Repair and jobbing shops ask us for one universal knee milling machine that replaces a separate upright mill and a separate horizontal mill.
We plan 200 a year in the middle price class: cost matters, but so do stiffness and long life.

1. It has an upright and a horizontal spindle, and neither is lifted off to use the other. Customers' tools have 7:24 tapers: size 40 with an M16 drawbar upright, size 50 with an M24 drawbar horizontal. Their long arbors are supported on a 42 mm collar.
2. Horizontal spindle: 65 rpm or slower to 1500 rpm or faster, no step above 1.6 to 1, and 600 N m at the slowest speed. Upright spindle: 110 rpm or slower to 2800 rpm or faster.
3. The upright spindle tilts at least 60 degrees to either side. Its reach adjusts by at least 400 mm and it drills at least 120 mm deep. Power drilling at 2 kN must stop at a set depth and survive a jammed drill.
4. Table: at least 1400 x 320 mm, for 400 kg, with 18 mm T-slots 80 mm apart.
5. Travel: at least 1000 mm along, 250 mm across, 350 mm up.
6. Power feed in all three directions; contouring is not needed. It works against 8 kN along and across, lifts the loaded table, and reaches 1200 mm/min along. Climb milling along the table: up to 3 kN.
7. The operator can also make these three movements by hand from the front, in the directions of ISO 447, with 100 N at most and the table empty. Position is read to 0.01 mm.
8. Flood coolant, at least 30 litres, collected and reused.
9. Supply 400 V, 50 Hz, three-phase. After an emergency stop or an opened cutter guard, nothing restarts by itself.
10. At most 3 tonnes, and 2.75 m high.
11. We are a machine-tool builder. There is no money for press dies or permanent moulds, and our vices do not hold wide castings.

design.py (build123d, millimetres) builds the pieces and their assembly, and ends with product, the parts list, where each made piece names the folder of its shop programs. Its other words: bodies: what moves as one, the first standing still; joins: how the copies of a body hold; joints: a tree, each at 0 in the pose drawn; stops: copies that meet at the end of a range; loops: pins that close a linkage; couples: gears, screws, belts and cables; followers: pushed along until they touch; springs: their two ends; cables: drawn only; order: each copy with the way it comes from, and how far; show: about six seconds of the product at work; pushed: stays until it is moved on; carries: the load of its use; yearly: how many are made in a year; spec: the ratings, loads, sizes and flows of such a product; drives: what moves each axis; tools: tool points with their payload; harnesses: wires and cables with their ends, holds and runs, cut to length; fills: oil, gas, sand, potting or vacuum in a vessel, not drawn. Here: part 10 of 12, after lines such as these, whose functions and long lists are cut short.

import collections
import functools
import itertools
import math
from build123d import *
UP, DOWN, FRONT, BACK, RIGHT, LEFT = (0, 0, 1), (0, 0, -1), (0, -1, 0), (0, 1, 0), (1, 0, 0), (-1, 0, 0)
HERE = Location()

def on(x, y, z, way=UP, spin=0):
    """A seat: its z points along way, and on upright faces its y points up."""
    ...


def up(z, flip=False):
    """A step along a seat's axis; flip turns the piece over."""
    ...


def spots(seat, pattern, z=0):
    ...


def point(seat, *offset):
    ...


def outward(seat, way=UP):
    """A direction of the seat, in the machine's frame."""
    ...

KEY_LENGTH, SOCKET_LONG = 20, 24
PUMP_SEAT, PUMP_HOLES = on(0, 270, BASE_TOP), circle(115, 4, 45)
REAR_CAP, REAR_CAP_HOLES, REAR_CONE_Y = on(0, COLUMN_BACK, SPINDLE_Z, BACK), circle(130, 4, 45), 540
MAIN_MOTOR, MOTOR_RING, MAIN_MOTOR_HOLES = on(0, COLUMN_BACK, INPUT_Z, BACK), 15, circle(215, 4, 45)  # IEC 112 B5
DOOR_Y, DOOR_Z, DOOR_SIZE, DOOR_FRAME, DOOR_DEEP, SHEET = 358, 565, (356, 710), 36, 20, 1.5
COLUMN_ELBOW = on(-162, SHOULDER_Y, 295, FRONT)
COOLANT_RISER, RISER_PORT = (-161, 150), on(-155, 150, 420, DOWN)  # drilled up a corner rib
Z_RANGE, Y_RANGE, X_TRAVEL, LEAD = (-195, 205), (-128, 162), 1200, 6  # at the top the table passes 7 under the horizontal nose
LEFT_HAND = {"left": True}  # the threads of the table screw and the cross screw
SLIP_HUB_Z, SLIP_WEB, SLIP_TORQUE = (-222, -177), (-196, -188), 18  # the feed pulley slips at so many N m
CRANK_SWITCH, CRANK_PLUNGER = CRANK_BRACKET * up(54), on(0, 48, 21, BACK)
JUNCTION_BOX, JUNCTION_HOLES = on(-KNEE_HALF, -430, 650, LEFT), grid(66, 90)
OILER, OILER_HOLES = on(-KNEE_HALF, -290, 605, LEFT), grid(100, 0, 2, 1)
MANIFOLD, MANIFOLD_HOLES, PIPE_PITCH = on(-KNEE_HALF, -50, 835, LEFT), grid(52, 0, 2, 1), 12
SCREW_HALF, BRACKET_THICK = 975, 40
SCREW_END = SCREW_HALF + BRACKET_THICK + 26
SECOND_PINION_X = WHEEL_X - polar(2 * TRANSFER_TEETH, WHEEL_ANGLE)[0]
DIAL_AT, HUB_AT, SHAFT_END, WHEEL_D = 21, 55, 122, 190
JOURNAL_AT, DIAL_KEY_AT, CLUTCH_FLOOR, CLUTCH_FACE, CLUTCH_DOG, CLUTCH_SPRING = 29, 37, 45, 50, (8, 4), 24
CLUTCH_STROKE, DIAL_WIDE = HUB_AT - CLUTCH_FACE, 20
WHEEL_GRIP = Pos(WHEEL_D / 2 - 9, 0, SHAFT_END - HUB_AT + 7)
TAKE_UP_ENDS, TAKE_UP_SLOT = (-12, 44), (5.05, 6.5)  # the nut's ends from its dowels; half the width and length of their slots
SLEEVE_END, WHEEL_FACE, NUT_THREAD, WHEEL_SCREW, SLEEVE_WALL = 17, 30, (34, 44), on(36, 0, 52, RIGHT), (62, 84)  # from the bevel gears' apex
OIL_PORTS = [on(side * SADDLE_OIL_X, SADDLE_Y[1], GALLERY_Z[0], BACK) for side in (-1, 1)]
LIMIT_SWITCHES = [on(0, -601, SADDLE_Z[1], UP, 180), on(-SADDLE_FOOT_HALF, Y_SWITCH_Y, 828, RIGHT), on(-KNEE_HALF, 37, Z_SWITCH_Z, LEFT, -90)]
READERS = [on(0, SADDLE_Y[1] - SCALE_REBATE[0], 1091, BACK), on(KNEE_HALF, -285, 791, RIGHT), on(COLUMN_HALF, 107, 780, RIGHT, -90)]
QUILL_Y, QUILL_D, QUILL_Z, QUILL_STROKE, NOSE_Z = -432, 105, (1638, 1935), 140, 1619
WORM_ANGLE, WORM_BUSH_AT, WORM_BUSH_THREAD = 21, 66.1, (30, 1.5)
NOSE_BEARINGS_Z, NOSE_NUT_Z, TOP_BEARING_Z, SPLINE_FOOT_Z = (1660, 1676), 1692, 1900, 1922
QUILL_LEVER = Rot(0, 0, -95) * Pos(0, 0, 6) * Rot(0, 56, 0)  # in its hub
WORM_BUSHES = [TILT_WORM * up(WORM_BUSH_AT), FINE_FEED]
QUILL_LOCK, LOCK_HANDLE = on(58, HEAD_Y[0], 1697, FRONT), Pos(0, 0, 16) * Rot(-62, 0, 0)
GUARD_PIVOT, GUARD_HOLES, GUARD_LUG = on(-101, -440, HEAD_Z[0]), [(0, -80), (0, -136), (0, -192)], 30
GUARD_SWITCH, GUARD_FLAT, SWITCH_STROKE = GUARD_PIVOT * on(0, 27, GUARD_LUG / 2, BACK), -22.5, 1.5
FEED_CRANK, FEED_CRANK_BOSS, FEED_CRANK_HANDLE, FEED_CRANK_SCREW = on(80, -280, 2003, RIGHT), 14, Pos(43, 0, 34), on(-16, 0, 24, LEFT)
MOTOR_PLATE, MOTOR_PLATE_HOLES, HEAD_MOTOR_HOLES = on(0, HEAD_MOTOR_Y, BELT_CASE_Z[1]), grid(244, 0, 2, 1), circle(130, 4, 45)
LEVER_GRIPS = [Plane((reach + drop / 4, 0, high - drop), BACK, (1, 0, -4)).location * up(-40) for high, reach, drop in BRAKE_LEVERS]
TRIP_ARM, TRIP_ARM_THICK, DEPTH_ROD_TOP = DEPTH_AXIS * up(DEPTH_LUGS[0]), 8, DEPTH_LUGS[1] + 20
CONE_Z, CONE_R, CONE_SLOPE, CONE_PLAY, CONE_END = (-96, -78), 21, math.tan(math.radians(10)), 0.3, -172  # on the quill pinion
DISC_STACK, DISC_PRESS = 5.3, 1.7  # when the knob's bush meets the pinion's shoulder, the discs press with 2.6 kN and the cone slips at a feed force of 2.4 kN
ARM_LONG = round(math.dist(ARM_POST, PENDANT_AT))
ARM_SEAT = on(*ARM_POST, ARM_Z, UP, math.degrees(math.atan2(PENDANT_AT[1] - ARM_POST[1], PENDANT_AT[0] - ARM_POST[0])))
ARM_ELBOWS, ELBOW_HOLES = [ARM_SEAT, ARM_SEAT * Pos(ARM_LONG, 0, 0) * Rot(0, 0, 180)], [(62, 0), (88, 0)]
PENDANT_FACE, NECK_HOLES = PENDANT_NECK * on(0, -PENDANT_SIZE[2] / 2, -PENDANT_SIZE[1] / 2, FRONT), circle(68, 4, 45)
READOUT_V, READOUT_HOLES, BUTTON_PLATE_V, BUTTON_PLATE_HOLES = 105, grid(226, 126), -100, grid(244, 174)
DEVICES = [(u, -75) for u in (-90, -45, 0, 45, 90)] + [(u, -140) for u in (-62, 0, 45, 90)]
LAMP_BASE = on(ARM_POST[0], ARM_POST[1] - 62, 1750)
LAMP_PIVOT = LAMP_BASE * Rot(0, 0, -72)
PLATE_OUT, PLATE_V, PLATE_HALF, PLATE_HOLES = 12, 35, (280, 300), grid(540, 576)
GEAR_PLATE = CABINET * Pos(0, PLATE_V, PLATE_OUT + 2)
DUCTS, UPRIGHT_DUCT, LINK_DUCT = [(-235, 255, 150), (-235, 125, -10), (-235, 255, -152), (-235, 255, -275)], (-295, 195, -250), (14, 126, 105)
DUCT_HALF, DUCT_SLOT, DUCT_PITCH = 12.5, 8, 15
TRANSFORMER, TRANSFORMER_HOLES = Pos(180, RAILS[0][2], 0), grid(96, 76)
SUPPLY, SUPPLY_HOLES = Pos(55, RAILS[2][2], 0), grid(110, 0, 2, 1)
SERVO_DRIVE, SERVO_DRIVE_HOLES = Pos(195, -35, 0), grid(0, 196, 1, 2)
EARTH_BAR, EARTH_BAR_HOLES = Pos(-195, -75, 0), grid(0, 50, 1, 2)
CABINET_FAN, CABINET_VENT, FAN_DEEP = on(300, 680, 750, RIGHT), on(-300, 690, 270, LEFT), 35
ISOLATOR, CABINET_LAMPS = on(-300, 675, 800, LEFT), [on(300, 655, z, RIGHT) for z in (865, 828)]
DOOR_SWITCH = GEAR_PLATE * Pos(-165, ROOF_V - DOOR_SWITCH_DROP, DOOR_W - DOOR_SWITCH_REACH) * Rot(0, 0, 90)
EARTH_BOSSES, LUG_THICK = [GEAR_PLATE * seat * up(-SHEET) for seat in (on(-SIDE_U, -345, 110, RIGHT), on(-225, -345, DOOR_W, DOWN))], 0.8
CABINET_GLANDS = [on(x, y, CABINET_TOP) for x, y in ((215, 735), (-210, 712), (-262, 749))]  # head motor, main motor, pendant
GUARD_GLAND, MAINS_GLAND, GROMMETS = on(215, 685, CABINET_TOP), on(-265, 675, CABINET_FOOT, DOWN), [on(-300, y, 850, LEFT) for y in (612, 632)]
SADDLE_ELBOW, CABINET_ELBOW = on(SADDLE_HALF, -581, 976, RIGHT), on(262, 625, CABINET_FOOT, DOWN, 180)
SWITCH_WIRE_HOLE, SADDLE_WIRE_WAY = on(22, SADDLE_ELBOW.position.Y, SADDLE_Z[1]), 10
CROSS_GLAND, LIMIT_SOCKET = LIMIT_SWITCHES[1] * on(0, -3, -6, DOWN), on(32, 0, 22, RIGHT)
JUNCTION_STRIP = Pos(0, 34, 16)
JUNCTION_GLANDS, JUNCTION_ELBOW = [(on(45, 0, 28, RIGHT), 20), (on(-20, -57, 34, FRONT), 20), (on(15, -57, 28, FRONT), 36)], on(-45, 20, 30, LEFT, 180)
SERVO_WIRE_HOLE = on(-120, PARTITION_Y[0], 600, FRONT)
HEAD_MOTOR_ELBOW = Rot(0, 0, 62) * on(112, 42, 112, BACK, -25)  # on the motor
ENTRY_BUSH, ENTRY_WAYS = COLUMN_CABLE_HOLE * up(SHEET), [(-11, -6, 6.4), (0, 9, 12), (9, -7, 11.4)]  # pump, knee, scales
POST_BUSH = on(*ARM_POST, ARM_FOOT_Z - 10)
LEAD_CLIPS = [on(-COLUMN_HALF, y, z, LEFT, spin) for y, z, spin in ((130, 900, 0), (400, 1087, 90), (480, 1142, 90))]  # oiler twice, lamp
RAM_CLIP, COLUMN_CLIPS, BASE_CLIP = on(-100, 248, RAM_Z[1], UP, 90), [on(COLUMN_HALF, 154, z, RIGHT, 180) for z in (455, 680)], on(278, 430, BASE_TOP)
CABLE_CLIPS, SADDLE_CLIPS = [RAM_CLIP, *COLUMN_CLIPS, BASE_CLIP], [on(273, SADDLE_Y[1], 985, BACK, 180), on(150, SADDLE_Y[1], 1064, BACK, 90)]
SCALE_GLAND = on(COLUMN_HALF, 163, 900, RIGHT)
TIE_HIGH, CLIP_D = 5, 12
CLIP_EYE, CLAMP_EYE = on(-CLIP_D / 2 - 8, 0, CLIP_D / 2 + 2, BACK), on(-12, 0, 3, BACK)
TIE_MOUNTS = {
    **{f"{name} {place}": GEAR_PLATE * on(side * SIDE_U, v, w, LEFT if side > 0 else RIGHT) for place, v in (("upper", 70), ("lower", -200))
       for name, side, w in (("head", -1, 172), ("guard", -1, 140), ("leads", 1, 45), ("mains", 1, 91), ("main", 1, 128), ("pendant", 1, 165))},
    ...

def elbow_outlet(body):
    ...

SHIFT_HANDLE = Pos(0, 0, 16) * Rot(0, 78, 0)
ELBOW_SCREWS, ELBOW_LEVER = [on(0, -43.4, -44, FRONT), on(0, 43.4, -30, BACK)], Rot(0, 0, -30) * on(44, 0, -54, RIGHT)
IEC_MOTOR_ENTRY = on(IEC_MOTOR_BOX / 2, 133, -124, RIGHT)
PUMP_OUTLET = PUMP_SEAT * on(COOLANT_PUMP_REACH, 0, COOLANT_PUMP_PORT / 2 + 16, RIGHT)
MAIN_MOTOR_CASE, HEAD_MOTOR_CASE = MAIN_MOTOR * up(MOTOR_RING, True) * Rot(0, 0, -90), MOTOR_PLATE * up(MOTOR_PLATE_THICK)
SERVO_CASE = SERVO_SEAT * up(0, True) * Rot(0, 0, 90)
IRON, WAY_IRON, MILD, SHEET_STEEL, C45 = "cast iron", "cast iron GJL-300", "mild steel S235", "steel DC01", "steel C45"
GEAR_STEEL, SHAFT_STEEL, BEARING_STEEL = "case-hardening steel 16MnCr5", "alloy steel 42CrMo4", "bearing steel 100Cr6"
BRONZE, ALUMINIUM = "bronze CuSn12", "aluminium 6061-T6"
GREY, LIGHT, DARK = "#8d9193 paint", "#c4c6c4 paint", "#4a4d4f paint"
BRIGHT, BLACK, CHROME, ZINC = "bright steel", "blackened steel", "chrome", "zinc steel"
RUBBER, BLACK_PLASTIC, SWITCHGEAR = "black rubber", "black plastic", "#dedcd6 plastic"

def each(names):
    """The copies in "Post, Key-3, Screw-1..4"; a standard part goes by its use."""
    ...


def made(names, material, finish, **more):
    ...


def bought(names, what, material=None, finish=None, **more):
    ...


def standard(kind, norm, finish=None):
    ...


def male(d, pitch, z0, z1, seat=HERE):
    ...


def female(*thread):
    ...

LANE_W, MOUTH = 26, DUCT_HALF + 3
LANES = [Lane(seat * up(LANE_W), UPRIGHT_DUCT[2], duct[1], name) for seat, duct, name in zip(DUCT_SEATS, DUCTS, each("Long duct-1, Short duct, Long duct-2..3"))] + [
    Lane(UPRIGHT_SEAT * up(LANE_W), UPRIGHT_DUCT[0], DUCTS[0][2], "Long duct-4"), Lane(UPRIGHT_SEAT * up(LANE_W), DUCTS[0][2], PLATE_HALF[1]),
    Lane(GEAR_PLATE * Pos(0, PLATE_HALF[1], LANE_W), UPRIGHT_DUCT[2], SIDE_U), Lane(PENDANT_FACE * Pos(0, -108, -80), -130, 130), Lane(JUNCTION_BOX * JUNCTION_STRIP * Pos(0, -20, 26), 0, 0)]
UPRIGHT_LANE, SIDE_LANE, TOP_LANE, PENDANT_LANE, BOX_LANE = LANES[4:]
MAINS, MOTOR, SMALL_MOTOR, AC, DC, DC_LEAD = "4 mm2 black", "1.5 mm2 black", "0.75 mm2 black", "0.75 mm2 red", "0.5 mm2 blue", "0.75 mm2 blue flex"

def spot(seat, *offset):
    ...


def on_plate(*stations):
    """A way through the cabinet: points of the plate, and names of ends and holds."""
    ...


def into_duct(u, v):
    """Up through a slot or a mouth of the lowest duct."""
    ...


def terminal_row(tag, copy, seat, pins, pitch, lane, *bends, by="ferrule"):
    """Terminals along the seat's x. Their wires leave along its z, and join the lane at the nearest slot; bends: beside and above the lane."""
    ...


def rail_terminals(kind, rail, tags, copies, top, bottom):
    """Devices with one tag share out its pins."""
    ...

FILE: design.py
TERMINALS = {
    **rail_terminals("motor", 0, "Q1 Q3 Q4", "Motor breaker-1..3", "1 3 5", "2 4 6"),
    **rail_terminals("servo", 0, "Q2", "Servo breaker", "1 3 5", "2 4 6"),
    **rail_terminals("control", 0, "Q5", "Control breaker", "1 3", "2 4"),
    **rail_terminals("contactor", 1, "K1 K2 K3 K4 K6", "Contactor-1..5", "1 3 5 13", "2 4 6 14"),
    **rail_terminals("pump", 1, "K5", "Pump contactor", "1 3 5 13", "2 4 6 14"),
    **rail_terminals("relay", 2, "K7 K8 K9", "Relay-1..3", "12 14 22 24", "A1 11 21 A2"),
    **rail_terminals("earth", 3, "E1 E2 E3 E4 E5 E6 E7", "Earth terminal-1..7", "a", "b"),
    **rail_terminals("block", 3, "X1 X2 X3 X4 X5" + " X6" * 5 + " X7" * 5, "Terminal block-1..15", *(" ".join(f"{k}{side}" for k in range(1, 21)) for side in "ab")),
    **terminal_row("Q0", "Isolator block-1", ISOLATOR * on(0, 27, -38, BACK), "2 4 6", 14, TOP_LANE, (-8, 65)),
    **terminal_row("T1", "Transformer-1", GEAR_PLATE * TRANSFORMER * on(0, -48, 95, FRONT), "PE 1 2 3 4 5 6", 6.5, LANES[0], (-32, 69), (-32, 0)),
    **terminal_row("G1", "Power supply-1", GEAR_PLATE * SUPPLY * on(15, -41, LANE_W, FRONT), "L N PE M P", 9.5, LANES[2], (MOUTH, 0)),
    **terminal_row("U1", "Servo drive-1", LANES[1].seat * on(SERVO_DRIVE.position.X - 40, 0, 0, LEFT), "L1 L2 L3 PE", 5, LANES[1]),
    **terminal_row("U1", "Servo drive-1", GEAR_PLATE * SERVO_DRIVE * on(-40, -65, LANE_W, LEFT), "COM FWD REV FAST 10V REF GND", 3.5, LANES[2]._replace(end=135), (52, 0)),
    **terminal_row("PE", "Earth bar-1", GEAR_PLATE * EARTH_BAR * on(-7, 0, 8, LEFT), "1 2 3 4", 9, UPRIGHT_LANE, (-MOUTH, -6)),
    **terminal_row("H2", "Power lamp-2", CABINET_LAMPS[0] * up(-42, True), "1 2", 8, SIDE_LANE, (-16, 45), (-16, 20)),
    **terminal_row("S8", "Start button-2", CABINET_LAMPS[1] * up(-42, True), "1 2", 8, SIDE_LANE, (-16, 45), (-16, 20)),
    **terminal_row("M5", "Cabinet fan-1", CABINET_FAN * Pos(-25, 40) * up(-FAN_DEEP, True), "1 2", 3, SIDE_LANE, (-16, 45), (-16, 20), by="lead"),
    **terminal_row("S9", "Guard switch-2", DOOR_SWITCH * up(-40, True), "1 2", 3, TOP_LANE, by="lead"),
    **terminal_row("X8", "Junction box-1", JUNCTION_BOX * JUNCTION_STRIP * Pos(0, -4), "1a 2a 3a 4a 5a 6a 7a 8a", 6, BOX_LANE, (16, 0)),
    **terminal_row("X8", "Junction box-1", JUNCTION_BOX * JUNCTION_STRIP * Pos(0, 4), "1b 2b 3b 4b 5b 6b 7b 8b", 6, BOX_LANE, (24, 4)),
    **{pin: terminal for tag, copy, (u, v) in zip("H1 S1 S2 S3 S4 R1 S5 S6 S7".split(), each("Power lamp, Start button, Selector switch-1..3, Feed potentiometer, Selector switch-4..5, Emergency stop"), DEVICES)
       for pin, terminal in terminal_row(tag, copy, PENDANT_FACE * on(u, v, -40, DOWN), "1 2 3", 6, PENDANT_LANE, (v + 108, 0)).items()},
}


def end(copy, seat, by="lead", **more):
    return {"on": each(copy)[0], "by": by, "at": point(seat), "out": outward(seat), "row": outward(seat, RIGHT), **more}


def ring(k, under, way):
    """A lug on the earth boss of the wall or the door; under: the lugs that lie under it."""
    return {**end(f"Plate boss-{len(PLATE_HOLES) + k}", EARTH_BOSSES[k - 1] * up(PLATE_OUT + under * LUG_THICK), "ring M6"), "out": list(way), "row": outward(EARTH_BOSSES[k - 1])}


def hold(copy, seat, how="by"):
    return {**({how: each(copy)[0]} if copy else {}), "at": point(seat), "along": outward(seat)}


def ties(name, d, aside=0):
    """The ties of one bundle, by the last word of their mounts' names."""
    return {place.split()[-1] + " tie": hold(f"Tie mount-{k}", seat * on(0, aside, TIE_HIGH + d / 2, RIGHT), "tie") for k, (place, seat) in enumerate(TIE_MOUNTS.items(), 1) if place.split()[0] == name}


def run(cover, *via):
    return {"via": list(via), **({"cover": cover} if cover else {})}


def phases(net, size, amps, *rows):
    """Three wires side by side; a row is a tag and its three pins."""
    rows = [row.split() for row in rows]
    return [(f"{net}{k}", " ".join(f"{row[0]}.{row[k]}" for row in rows if k < len(row)), size, amps) for k in (1, 2, 3)]


def earth(chain, size):
    return "PE", chain, size.replace("black", "green-yellow"), 0


def reversing(name, breaker, ahead, back, block, first, amps):
    """A reversing starter: each coil is fed through the other contactor's break contact."""
    return [*phases(f"{name} L", MOTOR, amps, f"{breaker} 2 4 6", f"{ahead} 1 3 5", f"{back} 1 3 5"), *phases(f"{name} T", MOTOR, amps, f"{back} 6 4 2", f"{ahead} 2 4 6", f"{block} 1a 2a 3a"),
            (f"{name} ahead", f"X7.{first}a {back}.22", AC, 0.3), (f"{ahead} coil", f"{back}.21 {ahead}.A1", AC, 0.3),
            (f"{name} back", f"X7.{first + 1}a {ahead}.22", AC, 0.3), (f"{back} coil", f"{ahead}.21 {back}.A1", AC, 0.3)]


def signal_cable(name, start, finish):
    colours = zip(("5V", "0V", "A", "/A", "B", "/B", "R", "/R"), ("brown", "white", "green", "yellow", "grey", "pink", "blue", "red"))
    return {"kind": "8x0.14 screened robot cable", "d": 5.4, "from": start, "to": finish, "cores": [[f"{name} {net}", str(k), str(k), colour, 0.1] for k, (net, colour) in enumerate(colours, 1)]}


def dress(ways):
    """The breakouts and runs that ways, bent by hand, make with the lanes that they touch."""
    links = collections.defaultdict(dict)
    points = {p for way in ways for p in way if not isinstance(p, str)}
    for lane in LANES:
        places = {p: (lane.seat.inverse() * Pos(p)).position for p in points}
        taps = sorted((p for p, at in places.items() if math.hypot(at.Y, at.Z) < 0.2 and lane.start - 1 < at.X < lane.end + 1), key=lambda p: places[p].X)
        for a, b in zip(taps, taps[1:]):
            links[a][b] = links[b][a] = lane.duct
    for way in ways:
        for a, b in zip(way, way[1:]):
            links[a][b] = links[b][a] = None
    forks = {p: f"fork {k}" for k, p in enumerate((p for p in links if p in points and len(links[p]) > 2), 1)}
    holds = {name: {"at": list(p), "along": list((Vector(next(q for q in links[p] if q in points)) - Vector(p)).normalized())} for p, name in forks.items()}
    stations, runs = [p for p in links if isinstance(p, str) or p in forks], []
    for start in stations:
        while links[start]:
            via, ducts = [start], set()
            while len(via) == 1 or via[-1] not in stations:
                step, duct = links[via[-1]].popitem()
                del links[step][via[-1]]
                via, ducts = via + [step], ducts | {duct}
            runs.append({"via": [forks.get(p, p) for p in via], **({"dressed": True} if None in ducts or math.dist(start, via[-1]) < 3 * DUCT_PITCH else {"in": min(ducts)})})
    return holds, runs


def harness(name, nets, ends=(), holds=(), runs=(), ways=(), cables=()):
    """nets: name, the terminals that it links in turn, wire and amps. Terminals whose wires pass one slot are one end."""
    ends, ways, pins, groups = dict(ends), list(ways), {}, collections.defaultdict(list)
    for pin in sorted({pin for net in nets for pin in net[1].split()} & set(TERMINALS)):
        groups[TERMINALS[pin].copy, TERMINALS[pin].twig].append(pin)
    for (copy, twig), group in groups.items():
        tag, first = group[0].replace(".", "-"), TERMINALS[group[0]]
        places = {pin.split(".")[1]: point(TERMINALS[pin].seat) for pin in group}
        ends[tag] = {**end(copy, first.seat, first.by, pins=places), "at": [sum(sizes) / len(group) for sizes in zip(*places.values())]}
        pins |= {pin: f"{tag}.{place}" for pin, place in zip(group, places)}
        ways.append([tag, *twig])
    forks, dressed = dress(ways)
    wires = [[net, pins.get(a, a), pins.get(b, b), size, amps] for net, chain, size, amps in nets for a, b in zip(chain.split(), chain.split()[1:])]
    return {"name": name, "after": "Tie mount-14", "ends": ends, "holds": dict(holds) | forks, "runs": [*runs, *dressed], "wires": wires, "cables": list(cables)}


ENTRIES = [hold("Entry bush", ENTRY_BUSH * Pos(u, v, -6)) for u, v, d in ENTRY_WAYS]
BOX_GLANDS = [hold("Junction box", JUNCTION_BOX * seat * up(SOCKET_LONG - 4)) for seat, d in JUNCTION_GLANDS]
READOUT_SOCKETS = [PENDANT_FACE * on(u, READOUT_V - 57, -25, FRONT) for u in (-45, 0, 45, 85)]

# Supply: 400 V, three-phase, 16 A, through isolator Q0. Transformer T1, behind breaker Q5: 24 V, 2 A, for the coils, and 230 V for power supply G1, 24 V DC, 2 A.
# In the live leg, door switch S9, the auxiliary contacts of Q1 and Q3, the guard switch and stop button S7 feed the start buttons S1 and S8.
# Contactor K6 holds itself behind them, and feeds every other contactor's coil and servo drive U1 (breaker Q2, 4 A): once one of them has opened, nothing runs until start is pressed.
# Head motor, 7.8 A: breaker Q1, contactors K1 and K2, selector S2. Main motor, 8.3 A: Q3, K3 and K4, S3. Pump, 0.3 A: Q4, K5, S4.
# Feed: selector S5 and relays K7 and K8, through the three limit switches to the drive; the crank switch and the oiler's float break their coils. Rapid: S6, K9. Rate: R1.
# Lamp, 0.4 A, fan M5, 0.2 A, and readout, 0.5 A: power supply. Scales, 5 V: readout.
HARNESSES = [
    harness("Switchgear", [
        *phases("L", MAINS, 16, "Q0 2 4 6", "Q5 1 3", "Q4 1 3 5", "Q3 1 3 5", "Q2 1 3 5", "Q1 1 3 5"),
        *reversing("head", "Q1", "K1", "K2", "X1", 5, 7.8), *reversing("main", "Q3", "K3", "K4", "X3", 7, 8.3),
        *phases("pump L", SMALL_MOTOR, 0.3, "Q4 2 4 6", "K5 1 3 5"), *phases("pump T", SMALL_MOTOR, 0.3, "K5 2 4 6", "X2 1a 2a 3a"), ("pump on", "X7.9a K5.A1", AC, 0.3),
        *phases("feed L", MOTOR, 4, "Q2 2 4 6", "K6 1 3 5"), *phases("feed T", MOTOR, 4, "K6 2 4 6", "U1 L1 L2 L3"),
        ("control L1", "Q5.2 T1.1", SMALL_MOTOR, 0.5), ("control L2", "Q5.4 T1.2", SMALL_MOTOR, 0.5), ("230V", "T1.3 G1.L", AC, 0.4), ("230V return", "T1.4 G1.N", AC, 0.4),
        ("24V AC", "T1.5 H2.1 S9.1", AC, 1.3), ("door shut", "S9.2 Q1.13", AC, 1.3), ("Q1 on", "Q1.14 Q3.13", AC, 1.3), ("Q3 on", "Q3.14 X6.1a", AC, 1.3),
        ("guard shut", "X6.2a X7.1a", AC, 1.3), ("ready", "X7.2a K6.13 S8.1", AC, 1.2), ("run", "X7.3a K6.14 K6.A1 S8.2", AC, 1.2),
        ("0V AC", "H2.2 T1.6 K1.A2 K2.A2 K3.A2 K4.A2 K5.A2 K6.A2 X7.4a", AC, 1.3),
        ("+24V", "M5.1 K7.11 K8.11 K9.11 G1.P X7.10a X7.19a", DC, 1), ("0V", "M5.2 K9.A2 X6.13a G1.M X7.11a X7.20a U1.COM", DC, 1),
        ("feed ahead", "X7.12a K7.A1", DC, 0.1), ("feed back", "X7.13a K8.A1", DC, 0.1), ("rapid", "X7.14a K9.A1", DC, 0.1), ("fast", "K9.14 U1.FAST", DC, 0.1),
        ("10V", "X7.15a U1.10V", DC, 0.1), ("rate", "X7.16a U1.REF", DC, 0.1), ("rate 0V", "X7.17a U1.GND", DC, 0.1),
        ("ahead 1", "K7.14 X6.5a", DC, 0.1), ("ahead 2", "X6.6a X6.9a", DC, 0.1), ("ahead 4", "X6.10a U1.FWD", DC, 0.1),
        ("back 1", "K8.14 X6.7a", DC, 0.1), ("back 2", "X6.8a X6.11a", DC, 0.1), ("back 4", "X6.12a U1.REV", DC, 0.1),
        ("crank out", "X6.14a X6.16a", DC, 0.1), ("oil", "X6.17a K8.A2 K7.A2", DC, 0.1),
        ("0V AC>PE", *earth("X7.4a E6.a", SMALL_MOTOR)[1:]), ("0V>PE", *earth("U1.COM E5.a", SMALL_MOTOR)[1:]),
        earth("E1.a PE.3", MAINS), earth("PE.4 stud.1", MAINS), earth("PE.2 U1.PE", MOTOR), earth("T1.PE PE.1 G1.PE", SMALL_MOTOR)],
        ends={"stud": ring(1, 0, FRONT)},
        ways=[*[[spot(lane.seat, lane.start, 0, 0)] for lane in (*LANES[:3], TOP_LANE)],
              on_plate((UPRIGHT_DUCT[2], UPRIGHT_DUCT[0], LANE_W), (UPRIGHT_DUCT[2], -320, LANE_W), (-286, -345, 50), "stud")]),
    harness("Door earth", [earth("wall.1 door.1", MAINS + " flex")], ends={"wall": ring(1, 1, BACK), "door": ring(2, 0, RIGHT)}, runs=[run(None, "wall", 220, *on_plate((-270, -345, 180)), "door")]),
    harness("Mains", [*phases("mains L", MAINS, 16, "strip 1 2 3", "isolator 1 2 3"), earth("strip.4 E7.b", MAINS)],
        ends={"supply": {"by": "open", "at": point(MAINS_GLAND, 0, 0, 120), "out": list(UP)}, "strip": {"by": "strip", "at": point(MAINS_GLAND, 0, 0, -30), "along": list(UP)},
              "isolator": end("Isolator block", ISOLATOR * on(0, -27, -38, FRONT), "ferrule", pitch=14)},
        holds={"gland": hold("Cable gland-1", MAINS_GLAND * up(12)), **ties("mains", 9)},
        runs=[run(None, "supply", 108, "gland", 42, "strip")],
        ways=[on_plate("strip", (265, -330, 91), (265, -290, 91), (289, -235, 91), "lower tie", "upper tie", (289, 100, 91), (262, 150, 91), "isolator"),
              on_plate((265, -330, 91), (235, -362, 91), (180, -362, 60), *into_duct(180, -340))],
        cables=[{"kind": "4x4 cable", "d": 11.4, "from": "supply", "to": "strip",
                 "cores": [[f"mains L{k}", str(k), str(k), colour, 16] for k, colour in enumerate(("brown", "black", "grey"), 1)] + [["PE", "4", "4", "green-yellow", 0]]}]),
    harness("Head motor", [*phases("head T", MOTOR, 7.8, "X1 1b 2b 3b", "motor 1 2 3"), earth("E1.b motor.4", MOTOR)],
        ends={"motor": end("Head motor", HEAD_MOTOR_CASE * HEAD_MOTOR_ELBOW * elbow_outlet(28))},
        holds={"gland": hold("Conduit gland-1", CABINET_GLANDS[0] * up(12)), **ties("head", 8), **ties("loop", 23)},
        runs=[run("conduit 17", "motor", 2750, (35, -15, 2185), (95, -10, 2090), (140, 85, 1975), (178, 287, 1822), (205, 545, 1665), (218, 606, 1500), (240, 590, 1180), (290, 540, 930),
                  (325, 520, 680), (325, 545, 460), (322, 650, 385), (318, 745, 480), "loop tie", 520, (320, 752, 900), (290, 745, 1010), (225, 737, 990), "gland")],
        ways=[on_plate("gland", (-215, 260, 151), (-289, 150, 172), "upper tie", "lower tie", (-289, -240, 172), (-240, -300, 160), (-98, -325, 60), *into_duct(-98, -325))]),
    harness("Guard switch", [("Q3 on", "X6.1b switch.1", AC, 1.3), ("guard shut", "switch.2 X6.2b", AC, 1.3)],
        ends={"switch": end("Guard switch", GUARD_SWITCH * up(40))},
        holds={"clip": hold("Cable clip-1", RAM_CLIP * CLIP_EYE), "gland": hold("Cable gland-3", GUARD_GLAND * up(12)), **ties("guard", 5)},
        runs=[run("conduit 7.5", "switch", 830, (-105, -280, 1650), (-120, -180, 1628), (-145, -90, 1595), (-190, 10, 1590), (-215, 130, 1700), (-205, 225, 1830), "clip"),
              run("conduit 7.5", "clip", 1700, (60, 270, 1880), (175, 360, 1835), (215, 480, 1735), (245, 620, 1560), (270, 800, 1380), (265, 860, 1180), (225, 720, 1060), "gland")],
        ways=[on_plate("gland", (-215, 270, 101), (-240, 118, 140), (-291, 100, 140), "upper tie", "lower tie", (-291, -240, 140), (-240, -290, 120), (-86, -305, 55), *into_duct(-86, -305))]),
    harness("Main motor", [*phases("main T", MOTOR, 8.3, "X3 1b 2b 3b", "motor 1 2 3"), earth("E3.b motor.4", MOTOR)],
        ends={"motor": end("Main motor", MAIN_MOTOR_CASE * IEC_MOTOR_ENTRY * up(SOCKET_LONG))},
        holds={"gland": hold("Conduit gland-2", CABINET_GLANDS[1] * up(12)), **ties("main", 8)},
        runs=[run("conduit 17", "motor", 555, (-145, 709, 1220), (-205, 709, 1255), (-255, 709, 1190), (-230, 711, 1040), "gland")],
        ways=[on_plate("gland", (210, 270, 128), (289, 130, 128), "upper tie", "lower tie", (289, -230, 128), (270, -265, 128), (240, -374, 128), (110, -374, 100), "floor tie", (-80, -374, 100), *into_duct(-90, -340))]),
    harness("Coolant pump", [*phases("pump T", SMALL_MOTOR, 0.3, "X2 1b 2b 3b", "pump 1 2 3"), earth("E2.b pump.4", SMALL_MOTOR)],
        ends={"pump": end("Coolant pump", PUMP_SEAT * on(0, -72, 136.2))}, holds={"bush": ENTRIES[0]},
        runs=[run("sleeve", "pump", 475, (3, 230, 365), (8, 360, 350), (11, 490, 250), "bush")],
        ways=[on_plate("bush", (-11, -331, 10), (-160, -325, 10), *into_duct(-180, -318))]),
    harness("Oiler", [("crank out", "X6.16b float.1", DC_LEAD, 0.1), ("oil", "float.2 X6.17b", DC_LEAD, 0.1)],
        ends={"float": end("Oiler", OILER * on(-31, 82, 40, LEFT))},
        holds={"front clip": hold("Pipe clamp-4", LEAD_CLIPS[0] * CLAMP_EYE), "rear clip": hold("Pipe clamp-5", LEAD_CLIPS[1] * CLAMP_EYE), "grommet": hold("Grommet-1", GROMMETS[0] * up(-3)), **ties("leads", 5, -2.4)},
        runs=[run("sleeve", "float", 980, (-275, -160, 670), (-300, -50, 520), (-295, 70, 440), (-260, 135, 620), (-205, 142, 820), "front clip", 385, (-199, 165, 1040), (-199, 250, 1075), "rear clip",
                  385, (-215, 540, 1040), (-300, 590, 935), (-338, 612, 870), "grommet")],
        ways=[on_plate("grommet", (275, 275, 28), (275, 200, 35), (291, 110, 43), "upper tie", "lower tie", (291, -305, 43), *into_duct(240, -305))]),
    harness("Lamp", [("+24V", "X7.19b lamp.1", DC_LEAD, 0.4), ("0V", "X7.20b lamp.2", DC_LEAD, 0.4)],
        ends={"lamp": end("Lamp arm", LAMP_PIVOT * up(27, True), pitch=1.8)},
        holds={**ties("post", 6), "clip": hold("Pipe clamp-6", LEAD_CLIPS[2] * CLAMP_EYE), "grommet": hold("Grommet-2", GROMMETS[1] * up(-3)), **ties("leads", 5, 2.4)},
        runs=[run("sleeve", "lamp", 220, spot(LAMP_BASE, 0, 0, -45), "post tie", 680, (-560, 320, 1480), (-440, 320, 1260), (-290, 370, 1150), "clip", 410, (-240, 580, 1085), (-330, 620, 950), (-345, 632, 870), "grommet")],
        ways=[on_plate("grommet", (275, 275, 48), (275, 200, 48), (291, 110, 47), "upper tie", "lower tie", (291, -250, 47), (270, -275, 45), (270, -275, LANE_W), (DUCTS[3][1], DUCTS[3][2], LANE_W))]),
    harness("Table limits", [("ahead 1", "X6.5b switch.1", DC, 0.1), ("ahead 2", "switch.2 X6.6b", DC, 0.1), ("back 1", "X6.7b switch.3", DC, 0.1), ("back 2", "switch.4 X6.8b", DC, 0.1)],
        ends={"switch": end("Limit switch", SWITCH_WIRE_HOLE * up(0, True), pitch=2.2)},
        holds={"saddle": hold("Small conduit elbow-2", SADDLE_ELBOW * elbow_outlet(22) * up(-4)), "clip": hold("Cable clip-4", BASE_CLIP * CLIP_EYE),
               "cabinet": hold("Small conduit elbow-1", CABINET_ELBOW * elbow_outlet(22) * up(-4))},
        runs=[run("conduit 8", "saddle", 1700, (570, -550, 830), (510, -390, 600), (400, -51, 380), (300, 220, 215), "clip", 172, "cabinet")],
        ways=[["switch", (SWITCH_WIRE_HOLE.position.X, *spot(SADDLE_ELBOW)[1:]), spot(SADDLE_ELBOW, 0, 0, 19.2), "saddle"],
              ["cabinet", spot(CABINET_ELBOW, 0, 0, 19.2), *on_plate((-262, -358, 41), *into_duct(-30, -358))]]),
    harness("Cross limits", [("ahead 2", "X8.1b switch.1", DC, 0.1), ("ahead 3", "switch.2 X8.3b", DC, 0.1), ("back 2", "X8.2b switch.3", DC, 0.1), ("back 3", "switch.4 X8.4b", DC, 0.1)],
        ends={"switch": end("Limit switch-2", CROSS_GLAND * up(-10), pitch=2.2)},
        holds={"gland": hold("Cable gland-4", CROSS_GLAND * up(19)), "box": hold("Junction box", JUNCTION_BOX * JUNCTION_ELBOW * elbow_outlet(22) * up(-4))},
        runs=[run("conduit 11", "gland", 785, (-400, -270, 805), (-420, -120, 700), (-400, -140, 570), (-365, -290, 610), "box")],
        ways=[["switch", "gland"], ["box", *[spot(JUNCTION_BOX * JUNCTION_ELBOW, 0, 0, z) for z in (19.2, -12)], spot(JUNCTION_BOX, -12, 2, 42), spot(BOX_LANE.seat)]]),
    harness("Knee limits", [("ahead 3", "X8.3a switch.1", DC, 0.1), ("ahead 4", "switch.2 X8.5b", DC, 0.1), ("back 3", "X8.4a switch.3", DC, 0.1), ("back 4", "switch.4 X8.6b", DC, 0.1)],
        ends={"switch": end("Knee limit switch", LIMIT_SWITCHES[2] * LIMIT_SOCKET * up(SOCKET_LONG))}, holds={"box": BOX_GLANDS[1]},
        runs=[run("conduit 11", "switch", 615, (-240, 0, 450), (-260, -190, 425), (-250, -375, 480), "box")], ways=[["box", spot(JUNCTION_BOX, -20, -35, 34), spot(BOX_LANE.seat)]]),
    harness("Crank switch", [("0V", "X8.7b switch.1", DC, 0.1), ("crank out", "switch.2 X8.8b", DC, 0.1)],
        ends={"switch": end("Crank switch", CRANK_SWITCH * on(0, -80, 21, FRONT))}, holds={"box": BOX_GLANDS[0]},
        runs=[run("conduit 11", "switch", 595, (-100, -830, 560), (-190, -800, 515), (-245, -735, 530), (-245, -620, 600), "box")],
        ways=[["box", spot(JUNCTION_BOX, 32, 0, 28), spot(JUNCTION_BOX, 10, 0, 42), spot(BOX_LANE.seat)]]),
    harness("Knee", [(net, f"X6.{8 + k}b X8.{pin}a", DC, 0.1) for k, (net, pin) in enumerate((("ahead 2", 1), ("ahead 4", 5), ("back 2", 2), ("back 4", 6), ("0V", 7), ("crank out", 8)), 1)],
        ends={"servo": end("Feed servo", SERVO_CASE * on(0, 84.5, -86, BACK), "M17 4"), "encoder": end("Feed servo", SERVO_CASE * on(0, 84.5, -115.5, BACK), "M17 8"),
              "drive": end("Servo drive", GEAR_PLATE * SERVO_DRIVE * on(10, -90, 122, FRONT), "pluggable 5.08 4"), "feedback": end("Servo drive", GEAR_PLATE * SERVO_DRIVE * on(10, -90, 98, FRONT), "D-sub 9")},
        holds={"box": BOX_GLANDS[2], "elbow": hold("Conduit elbow", COLUMN_ELBOW * Rot(0, 0, -90) * elbow_outlet(36) * up(-1.5)), "bush": ENTRIES[1],
               "partition": hold(None, SERVO_WIRE_HOLE), "drive fork": hold(None, GEAR_PLATE * on(205, -235, 110, BACK))},
        runs=[run("conduit 23", "box", 1005, (-265, -435, 420), (-340, -330, 245), (-425, -200, 225), (-400, -20, 245), (-310, 70, 290), "elbow"),
              run("ties", "elbow", 585, (-168, 85, 295), (-160, 140, 295), (-120, 330, 300), (-15, 480, 262), "bush"),
              run(None, "box", 325, (-222, -438, 630), (-185, -430, 650), (-130, -480, 630), "partition"),
              run(None, "partition", 125, (-110, -665, 612), "servo"), run(None, "partition", 165, (-118, -690, 612), "encoder"),
              run(None, "bush", 370, *on_plate((5, -316, 70), (90, -318, 110), (185, -300, 110)), "drive fork"), run(None, "drive fork", 105, "drive"), run(None, "drive fork", 80, "feedback")],
        ways=[on_plate("bush", *into_duct(0, -316)), ["box", spot(JUNCTION_BOX, 15, -60, 36), spot(JUNCTION_BOX, 0, -10, 42), spot(BOX_LANE.seat)]],
        cables=[{"kind": "4x0.75 screened robot cable", "d": 7, "from": "drive", "to": "servo",
                 "cores": [[f"servo {net}", str(k), str(k), colour, 4] for k, (net, colour) in enumerate(zip("UVW", ("brown", "black", "grey")), 1)] + [["PE", "4", "4", "green-yellow", 0]]},
                signal_cable("encoder", "feedback", "encoder")]),
    harness("Pendant", [
        ("guard shut", "X7.1b S7.1 H1.1", AC, 1.3), ("ready", "X7.2b S7.2 S1.1", AC, 1.2), ("run", "X7.3b S4.2 S3.2 S2.2 S1.2", AC, 1.2), ("0V AC", "X7.4b H1.2", AC, 0.1),
        ("head ahead", "X7.5b S2.1", AC, 0.3), ("head back", "X7.6b S2.3", AC, 0.3), ("main ahead", "X7.7b S3.1", AC, 0.3), ("main back", "X7.8b S3.3", AC, 0.3), ("pump on", "X7.9b S4.1", AC, 0.3),
        ("+24V", "X7.10b readout.1 S6.2 S5.2", DC, 0.6), ("0V", "X7.11b readout.2", DC, 0.6), earth("E6.b readout.3", SMALL_MOTOR),
        ("feed ahead", "X7.12b S5.1", DC, 0.1), ("feed back", "X7.13b S5.3", DC, 0.1), ("rapid", "X7.14b S6.1", DC, 0.1),
        ("10V", "X7.15b R1.1", DC, 0.1), ("rate", "X7.16b R1.2", DC, 0.1), ("rate 0V", "X7.17b R1.3", DC, 0.1)],
        ends={"readout": end("Readout", READOUT_SOCKETS[3], "pluggable 5.08 3", fitted_in_place=True),
              **{f"{axis} input": end("Readout", seat, "D-sub 9", fitted_in_place=True, keyed="marked with its axis") for axis, seat in zip("XYZ", READOUT_SOCKETS)},
              **{f"{axis} head": end(name, seat * on(side * 28, 0, 10, way), "mould")
                 for axis, name, seat, side, way in zip("XYZ", each("Reading head-1..3"), READERS, (-1, 1, 1), (LEFT, RIGHT, RIGHT))}},
        holds={"gland": hold("Conduit gland-3", CABINET_GLANDS[2] * up(19)), "post": hold("Post bush", POST_BUSH * up(-20)),
               **ties("pendant", 17), **ties("readout", 17), "bush": ENTRIES[2], "scale gland": hold("Cable gland-2", SCALE_GLAND * up(12)),
               **{f"{name} clip": hold(copy, seat * CLIP_EYE) for name, copy, seat in zip(("column", "upper"), each("Cable clip-2..3"), COLUMN_CLIPS)},
               **{f"{name} clip": hold(copy, seat * CLAMP_EYE) for name, copy, seat in zip(("saddle", "reader"), each("Pipe clamp-2..3"), SADDLE_CLIPS)}},
        runs=[run("conduit 20", "gland", 895, (-270, 735, 1010), (-350, 650, 1060), (-470, 510, 1040), (-550, 405, 1160), "post"),
              run("braid", "post", 1935, spot(ARM_SEAT, 0, 0, -60), spot(ARM_SEAT, 60, 0, 8), spot(ARM_SEAT, ARM_LONG - 60, 0, 8), spot(ARM_ELBOWS[1], 0, 0, -60), "readout tie"),
              *[run(None, "readout tie", 262, spot(seat, 0, -70, 20), spot(seat, 0, -35, 80), f"{axis} input") for axis, seat in zip("XYZ", READOUT_SOCKETS)],
              run("ties", "gland", 268, "upper tie", 271, "lower tie", 262, *on_plate((255, -335, 168)), "floor tie", 272, *on_plate((20, -345, 100)), "bush",
                  915, (0, 480, 260), (60, 330, 560), (110, 175, 850), "scale gland", 275, (268, 164, 865), (235, 166, 770), "upper clip", 226, "column clip"),
              run(None, "column clip", 715, (235, 150, 300), (262, 70, 280), (230, 70, 480), "Z head"),
              run(None, "column clip", 1150, (240, 130, 290), (265, 20, 250), (260, -70, 340), (235, -140, 690), "Y head"),
              run(None, "column clip", 1330, (255, 140, 280), (290, 20, 235), (290, -100, 340), (270, -170, 760), "saddle clip", 152, (240, -184, 1034), "reader clip", 133, "X head")],
        ways=[on_plate("lower tie", (285, -230, 165), (245, -260, 150), (245, -260, 65), (280, -275, 55), (280, -275, LANE_W), (DUCTS[3][1], DUCTS[3][2], LANE_W)),
              ["readout tie", spot(PENDANT_FACE, 0, 95, -59), spot(PENDANT_FACE, 85, 40, -80), spot(PENDANT_FACE, 85, -10, -80), spot(PENDANT_FACE, 125, -50, -80), spot(PENDANT_LANE.seat, 125, 0, 0)],
              [spot(PENDANT_FACE, 85, -10, -80), spot(PENDANT_FACE, 85, -10, -25), "readout"]],
        cables=[signal_cable(axis, f"{axis} input", f"{axis} head") for axis in "XYZ"]),
    harness("Coolant hose", [], ends={"pump": end("Hose end-1", PUMP_OUTLET * up(40), "fitting"), "riser": end("Hose end-2", RISER_PORT * up(40), "fitting")},
        runs=[run(None, "pump", 500, (160, 220, 205), (105, 165, 235), (-90, 150, 310), "riser")], cables=[{"kind": "PU hose 16x11", "d": 16, "from": "pump", "to": "riser"}]),
    harness("Way oil hose", [], ends={"manifold": end("Oil manifold", MANIFOLD * on(0, 12, 7, BACK), "fitting"), "saddle": end("Oil elbow", OIL_PORTS[0] * on(13, 0, 12, RIGHT), "fitting")},
        runs=[run(None, "manifold", 445, (-225, -45, 870), (-300, -10, 880), (-345, -80, 930), (-280, -170, 962), "saddle")], cables=[{"kind": "PU hose 4x2.5", "d": 4, "from": "manifold", "to": "saddle"}]),
]

product = {
    "name": "Universal knee milling machine",
    "yearly": 200,
    "pieces": {
        **made("Speed plate, Table scale cover, Cross scale cover, Knee scale cover, Button plate, Chart plate", "aluminium 5052-H32", "aluminium"),
        **made("Arm elbow", "aluminium A356", LIGHT, threads=[female(6, 1, 0, -6, ELBOW_LEVER)]),
        **made("Lock pin, Knob sector, Table lock pin, Quill lock sleeve", "brass C360", "brass"),
        **made("Outer oil pipe, Middle oil pipe, Gearbox oil pipe, Drip pipe, Lift oil pipe", "copper", "copper"),
        **made("Knee crank", "ductile iron", BLACK),
        **made("Mounting plate", "galvanised steel DX51D", ZINC),
        **made("Guard shield", "PC", "clear"),
        **made("Way wiper, Panel gasket, Cover gasket", "rubber NBR", RUBBER),
        **made("Clutch spring, Return spring, Trip spring", "spring steel", BLACK),
        **made("Clock spring", "spring steel", BLACK, flexible=True),
        **made("Oil pinion", "acetal (POM)", "white plastic"),
        **made("Lever grip", "acetal (POM)", BLACK_PLASTIC, threads=[female(10, 1.5, 0, 20)]),
        **made("Slide plate, Wiper strip", "stainless steel 304", BRIGHT),
        **made("Saddle cover, Reader arm, Motor pulley", ALUMINIUM, "aluminium"),
        **made("Pendant neck", ALUMINIUM, LIGHT),
        **made("Web bush, Lift bush, Feed fork, Pinion bush, Thrust yoke, Arbor bush, Rate wheel, Trip fork", BRONZE, "bronze"),
        **made("Quill worm wheel", "bronze CuAl10", "bronze"),
        **made("Worm bush", BRONZE, "bronze", threads=[male(*WORM_BUSH_THREAD, -8, -2.3)]),
        **made("Table nut", BRONZE, "bronze", threads=[female(32, LEAD, SLEEVE_END, SLEEVE_END + 60) | LEFT_HAND, male(42, 1.5, *NUT_THREAD)]),
        **made("Take up nut", BRONZE, "bronze", threads=[female(32, LEAD, *TAKE_UP_ENDS) | LEFT_HAND]),
        **made("Cross nut", BRONZE, "bronze", threads=[female(32, LEAD, -60, 6) | LEFT_HAND]),
        **made("Lift nut", BRONZE, "bronze", threads=[female(40, LEAD, -68, 7)]),
        **made("Main drive key, Slot nut, Dog, Ram pinion shaft, Range flange, Range knob, "
               "Quill drive key, Quill stop, Spring case, Tilt worm, Lock pawl", C45, BLACK),
        **made("Quill drawbar", C45, BLACK, threads=[male(16, 2, -495, -460)]),
        **made("Trip arm", C45, BLACK, threads=[female(12, 1.75, 0, TRIP_ARM_THICK)]),
        **made("Trip bush, Feed knob", C45, BRIGHT),
        **made("Back gear cover", IRON, BRIGHT),
        **made("Depth nut", C45, BLACK, threads=[female(12, 1.75, 0, 20)]),
        **made("Guard post", C45, BLACK, threads=[male(12, 1.75, GUARD_LUG - 3, 44)]),
        **made("Brake lever", MILD, BLACK, threads=[male(10, 1.5, 0, 18, LEVER_GRIPS[0])]),
        **made("Spindle lock lever", MILD, BLACK, threads=[male(10, 1.5, 0, 18, LEVER_GRIPS[1])]),
        **made("Quill hub", C45, BLACK, threads=[female(12, 1.75, 22, 34, QUILL_LEVER)]),
        **made("Quill lever", C45, BLACK, threads=[male(12, 1.75, 22, 39)]),

        **made("Front cap, Shift shaft, Shift crank, Fork rod, Feed rod, Pump eccentric, Feed pulley, "
               "Sliding gear collar, Servo pulley, Servo bar, Saddle plug, Thrust collar, Backlash shaft, Ram pinion, Ram rack, Range shaft, Hub pulley, Countershaft pulley, Bearing sleeve, Fine feed shaft, Indicator rod", C45, BRIGHT),
        **made("Ram gib, Take off gear, Take off worm, Rate shaft, Rate cluster, Lay cluster, Fine feed gear, Clutch cone, Rate rod, Rate crank, Feed crank shaft", C45, BRIGHT),
        **made("Main drawbar", C45, BLACK, threads=[male(24, 3, -520, -470)]),
        **made("Crank shaft, Handwheel shaft", C45, BRIGHT, threads=[male(20, 1, DIAL_AT - 2, JOURNAL_AT)]),
        **made("Cross screw", C45, BRIGHT, threads=[male(32, LEAD, -580, -185) | LEFT_HAND, male(20, 1, DIAL_AT - 2, JOURNAL_AT)]),
        **made("Dial hub", C45, BRIGHT, threads=[male(48, 1, 40, CLUTCH_FLOOR)]),
        **made("Dial nut", C45, CHROME, threads=[female(48, 1, DIAL_AT + DIAL_WIDE, HUB_AT)]),
        **made("Nut sleeve", C45, BRIGHT, threads=[female(42, 1.5, *NUT_THREAD), *[male(50, 1.5, SLEEVE_END, WHEEL_FACE + 2, end) for end in (HERE, up(SECOND_PINION_X, True))]]),
        **made("Table screw", C45, BRIGHT, threads=[male(32, LEAD, -SCREW_HALF, SCREW_HALF) | LEFT_HAND, *[male(20, 1, side * (SCREW_END - 32), side * SCREW_END) for side in (-1, 1)]]),
        **made("Lift screw", C45, BRIGHT, threads=[male(40, LEAD, 112, 583), male(20, 1, 10, 21)]),
        **made("Nose ring", C45, BRIGHT, threads=[male(85, 1.5, QUILL_Z[0] + 3, NOSE_BEARINGS_Z[0] - 3)]),
        **made("Dial, Table dial, Backlash knob, Fine feed dial", C45, CHROME),
        **made("Feed crank", C45, CHROME, threads=[female(6, 1, 0, -12, FEED_CRANK_HANDLE)]),
        **made("Feed crank handle", C45, CHROME, threads=[male(6, 1, -10, -1.5)]),
        **made("Quill lock handle", C45, CHROME, threads=[male(6, 1, 0, 12)]),
        **made("Quill lock screw", C45, CHROME, threads=[male(8, 1.25, -100, -55), female(6, 1, -2, 12, LOCK_HANDLE)]),
        **made("Shift handle", C45, CHROME, threads=[male(10, 1.5, 11, 24)]),
        **made("Shift hub", C45, DARK, threads=[female(10, 1.5, 9, 22, SHIFT_HANDLE)]),
        **made("Bull gear, Second gear 63, Second gear 49, Second gear 57, Second gear 69, Second gear 67, Second gear 41, Second shaft, "
               "Final pinion, Triple hub, Triple gear 53, Triple gear 77, Quad hub, Quad gear 35, Quad gear 43, Quad gear 29, Lift pinion, Transfer gear, Lift wheel, "
               "Reduction gear, Selector pinion, Crank gear, Knee feed gear, Feed pinion, Idler gear, Sliding gear, Cross feed gear, Table feed gear, Table pinion, "
               "Table bevel wheel, Countershaft, Drive hub, Pulley hub", GEAR_STEEL, BRIGHT),
        **made("Quill spindle", GEAR_STEEL, BRIGHT, threads=[male(50, 1.5, NOSE_NUT_Z, NOSE_NUT_Z + 18)]),
        **made("Main spindle", GEAR_STEEL, BRIGHT, threads=[male(60, 2, REAR_CONE_Y - 3, REAR_CONE_Y + 16)]),
        **made("Fine feed wheel", IRON, "black paint"),
        **made("Quill pinion bush", IRON, BLACK),
        **made("Speed fork, Nut bracket, Knee gib, Saddle keep plate, Saddle gib, Table gib, Range sleeve, Rate fork, Spindle pulley", IRON, BRIGHT),
        **made("Handwheel", IRON, CHROME, threads=[female(8, 1.25, 0, -14, WHEEL_GRIP)]),
        **made("Base, Post, Motor ring, Speed panel, Feed lever cover, Oil filler cover, Shaft flange, Knee keep plate, Right trough, "
               "Left trough, Screw bracket, Turret, Ram, Arbor support, Head adaptor, Gear housing, Belt housing, Top cap, Arm bracket", IRON, GREY),
        **made("Quill housing", IRON, GREY, threads=[female(8, 1.25, -52, -97, QUILL_LOCK),
                                                      *[female(*WORM_BUSH_THREAD, 0, -10, seat) for seat in WORM_BUSHES]]),
        **made("Cross stop, Lever collar", MILD, BLACK),
        **made("Brake shoe", "phenolic laminate", "brown plastic"),
        **made("Column front plug, Pendant handle", MILD, DARK),
        **made("Rear cap, Bearing cap, Knee large plug, Knee small plug, Selector cap, Gear lid, Switch plate, "
               "Dog shelf, Dog rail, Motor plate, Arm post, Lamp base", MILD, GREY),
        **made("Arm tube", MILD, LIGHT),
        **made("Plate boss", MILD, GREY, threads=[female(6, 1, SHEET, PLATE_OUT)]),
        **made("Third shaft, Input shaft, Selector shaft, Table shaft, Tilt wheel", SHAFT_STEEL, BRIGHT),
        **made("Quill pinion", SHAFT_STEEL, BRIGHT, threads=[male(12, 1.75, CONE_END - 25, CONE_END - DISC_STACK)]),
        **made("Quill", SHAFT_STEEL, CHROME, threads=[female(85, 1.5, QUILL_Z[0], NOSE_BEARINGS_Z[0] - 3)]),
        **made("Tray front, Right tray side, Left tray side", SHEET_STEEL, DARK),
        **made("Servo cover, Knee side cover, Crank switch bracket, Switch hood, Reader hanger, Louvre cover, Feed case cover, Pendant box, Pendant back, "
               "Door frame, Cabinet, Column door, Cabinet door, Door angle", SHEET_STEEL, GREY),
        **made("Strainer, Lock tongue", SHEET_STEEL, ZINC),
        **made("Saddle, Table", WAY_IRON, BRIGHT),
        **made("Knee", WAY_IRON, GREY),
        **made("Column", WAY_IRON, GREY, threads=[female(12, 1.75, 0, -22, p) for p in spots(MAIN_MOTOR, MAIN_MOTOR_HOLES)]),
        **bought("Feed servo", "AC servo motor 130 flange, 1.5 kW, 2000 rpm", "aluminium", "black paint", grams=5829),
        **bought("Feed servo shaft", "AC servo motor 130 flange, 1.5 kW, 2000 rpm", C45, BRIGHT, grams=690),
        **bought("Clamping lever", "adjustable clamping lever M10x30, 85 long", "zinc", "black paint", grams=140, threads=[male(10, 1.5, 0, -30)]),
        **bought("Swivel lever", "adjustable clamping lever M6x10, 45 long", "zinc", "black paint", grams=30, threads=[male(6, 1, 0, -10)]),
        **bought("Ram lock lever", "adjustable clamping lever M10x70, 85 long", "zinc", "black paint", grams=160, threads=[male(10, 1.5, 0, -70)]),
        **bought("Handwheel thrust bearing outer, Handwheel thrust bearing inner", "axial ball bearing 51104 P6, 20 x 35 x 10", BEARING_STEEL, BRIGHT),
        **bought("Lift thrust bearing outer, Lift thrust bearing inner", "axial ball bearing 51107 P6, 35 x 52 x 12", BEARING_STEEL, BRIGHT),
        **bought("Nozzle hose", "ball-jointed coolant hose 1/2 inch, 600 long, with cock and nozzle", "acetal (POM)", "#2438a8 plastic", grams=130),
        **bought("Coolant cock", "ball-jointed coolant hose 1/2 inch, 600 long, with cock and nozzle", "acetal (POM)", "#e8801c plastic", grams=30, threads=[male(16, 1.5, 0, -12)]),
        **bought("Bearing 6009 outer, Bearing 6009 inner", "BEARING 6009"),
        **bought("Bearing 6204 outer, Bearing 6204 inner", "BEARING 6204"),
        **bought("Gearbox bearing outer, Gearbox bearing inner", "BEARING 6206"),
        **bought("Conduit elbow", "conduit elbow M32x1.5", "PA6", BLACK_PLASTIC, grams=45, threads=[male(32, 1.5, 0, -10)]),
        **bought("Pump contactor", "contactor 3-pole 9 A, coil 24 V AC", "PA6-GF30 V0", SWITCHGEAR, grams=320),
        **bought("Contactor", "contactor 3-pole 12 A with 1 NO, coil 24 V AC, with 1 NC auxiliary block", "PA6-GF30 V0", SWITCHGEAR, grams=370),
        **bought("Transformer", "control transformer 400 V to 230 V and 24 V, 250 VA, secondaries fused 1 A and 4 A", MILD, DARK, grams=4200),
        **bought("Coolant pump", "coolant immersion pump 25 L/min, 120 deep, 90 W, 400 V", IRON, DARK, grams=3800, threads=[female(26.44, 1.814, 0, -15, PUMP_SEAT.inverse() * PUMP_OUTLET)]),
        **bought("Junction box", "die-cast junction box 90 x 114 x 49, with four conduit fittings and an 8-way terminal strip", "aluminium", GREY, grams=380),
        **bought("Junction box lid", "lid for die-cast junction box 90 x 114", "aluminium", GREY, grams=120),
        **bought("Relay rail", "DIN rail 35 x 7.5, 130 long", SHEET_STEEL, ZINC),
        **bought("Switchgear rail", "DIN rail 35 x 7.5, 325 long", SHEET_STEEL, ZINC),
        **bought("Terminal rail", "DIN rail 35 x 7.5, 470 long", SHEET_STEEL, ZINC),
        **bought("Earth bar", "earth bar, four ways, 10 mm2", "brass", "brass", grams=55),
        **bought("Earth terminal", "earth terminal 4 mm2 for DIN rail", "PA6-GF30 V0", "#9cc02a plastic", grams=20),
        **bought("Emergency stop", "emergency stop button 22 mm, 40 head, 2 NC, 24 V 3 A", "PA6", "red plastic", grams=45, threads=[male(22, 1, 0, -14)]),
        **bought("Power supply", "enclosed power supply 230 V to 24 V DC, 50 W", "aluminium", "aluminium", grams=230),
        **bought("Rail end clamp", "end clamp for DIN rail, screw clip", "PA6-GF30 V0", "#5b6268 plastic", grams=10),
        **bought("Cabinet vent", "exit filter for a 92 mm cut-out", "ABS V0", BLACK_PLASTIC, grams=70),
        **bought("Cabinet fan", "filter fan 24 V 4 W for a 92 mm cut-out", "ABS V0", BLACK_PLASTIC, grams=280),
        **bought("Head motor", "flange induction motor 112 B14, 3.7 kW, 1420 rpm, 400 V, smooth case, extended shaft, with leads", "aluminium", "#8a8d90 paint", grams=27000, threads=[female(8, 1.25, 0, 16, p) for p in spots(HERE, HEAD_MOTOR_HOLES)]),
        **bought("Head motor shaft", "flange induction motor 112 B14, 3.7 kW, 1420 rpm, 400 V, smooth case, extended shaft, with leads", C45, BRIGHT, grams=1600),
        **bought("Motor handle", "gear lever handle M8 x 80 with ball knob 30", MILD, BLACK, grams=55, threads=[male(8, 1.25, 0, -14)]),
        **bought("Gland nut", "gland lock nut M32x1.5", "PA6", BLACK_PLASTIC, threads=[female(32, 1.5, 0, 4)]),
        **bought("Oiler", "hand lubrication pump, 0.5 l, 8 ml a stroke, three outlets for 4 mm pipe, float switch 24 V with lead", "aluminium", "aluminium", grams=900),
        **bought("Drain plug", "hexagon screw plug M16x1.5", MILD, BLACK, threads=[male(16, 1.5, 0, -12)]),
        **bought("Drain elbow", "hose elbow M20x1.5 for 20 mm metal hose", "zinc", ZINC, grams=90, threads=[male(20, 1.5, 0, -10)]),
        **bought("Main motor", "IEC induction motor 112M B5, 4 kW, 1440 rpm, 400/690 V, with leads", "aluminium", GREY, grams=25480),
        **bought("Main motor shaft", "IEC induction motor 112M B5, 4 kW, 1440 rpm, 400/690 V, with leads", C45, BRIGHT, grams=2520),
        **standard("Cap screw", "ISO4762", BLACK),
        **standard("Button screw", "ISO7380", BLACK),
        **standard("Set screw", "ISO4026", BLACK),
        **standard("Nut", "ISO4032", BLACK),
        **standard("Dowel", "ISO2338"),
        **standard("Washer", "ISO7089", BLACK),
        **bought("Lay pin", "ISO2338 12x120"),
        **bought("Circlip", "shaft circlip DIN 471 45 x 1.75, groove 42.5 x 1.85", "spring steel", BLACK, grams=7.2),
        **bought("Feed circlip", "bore circlip DIN 472 47 x 1.75, groove 49.5 x 1.85", "spring steel", BLACK, grams=6.481),
        **bought("Slip hub", "friction slip hub 58, bore 20 with keyway, 10 to 50 N m, set to 18", C45, BLACK, grams=400, threads=[male(38, 1.5, SLIP_HUB_Z[0], SLIP_WEB[0] - 8)]),
        **bought("Slip hub nut", "friction slip hub 58, bore 20 with keyway, 10 to 50 N m, set to 18", C45, BLACK, grams=170, threads=[female(38, 1.5, SLIP_WEB[0] - 20, SLIP_WEB[0] - 11)]),
        **bought("Clutch discs", "two disc springs DIN 2093 B 40, 40 x 20.4 x 1.5, in series", "spring steel", BLACK, grams=22),
        **bought("Oil nipple", "lubricating nipple DIN 71412 A M6", MILD, ZINC, threads=[male(6, 1, 0, -5.5)]),
        **bought("Yoke bearing", "axial cylindrical roller bearing 81110, 50 x 70 x 14", BEARING_STEEL, BRIGHT),
        **bought("Meter unit", "meter unit with non-return valve, compression fitting for 4 mm pipe", "brass", "brass", grams=9),
        **bought("Take off bush", "flanged composite bush 15 x 17 x 12, flange 23", "mild steel strip with sintered bronze and PTFE lining", "tin-plated steel", grams=6),
        **bought("Star knob", "star knob 63, M12 threaded bush, DIN 6336", "PA6-GF30", BLACK_PLASTIC, grams=80, threads=[female(12, 1.75, 0, 22)]),
        **bought("End washer", "large washer ISO7093 M8, 8.4 x 24 x 2", MILD, BLACK),
        **bought("Lamp head", "LED machine lamp on an arm with friction hinges, 24 V 9 W", "aluminium", "aluminium", grams=700),
        **bought("Lamp arm", "LED machine lamp on an arm with friction hinges, 24 V 9 W", "aluminium", CHROME, grams=500),
        **bought("Link duct lid", "lid for wiring duct 25, 112 long", "PVC", "#8f8f92 plastic"),
        **bought("Short duct lid", "lid for wiring duct 25, 360 long", "PVC", "#8f8f92 plastic"),
        **bought("Long duct lid", "lid for wiring duct 25, 490 long", "PVC", "#8f8f92 plastic"),
        **bought("Cross scale", "linear glass scale, measures 320, 5 micron, 5 V", "aluminium", "aluminium", grams=370),
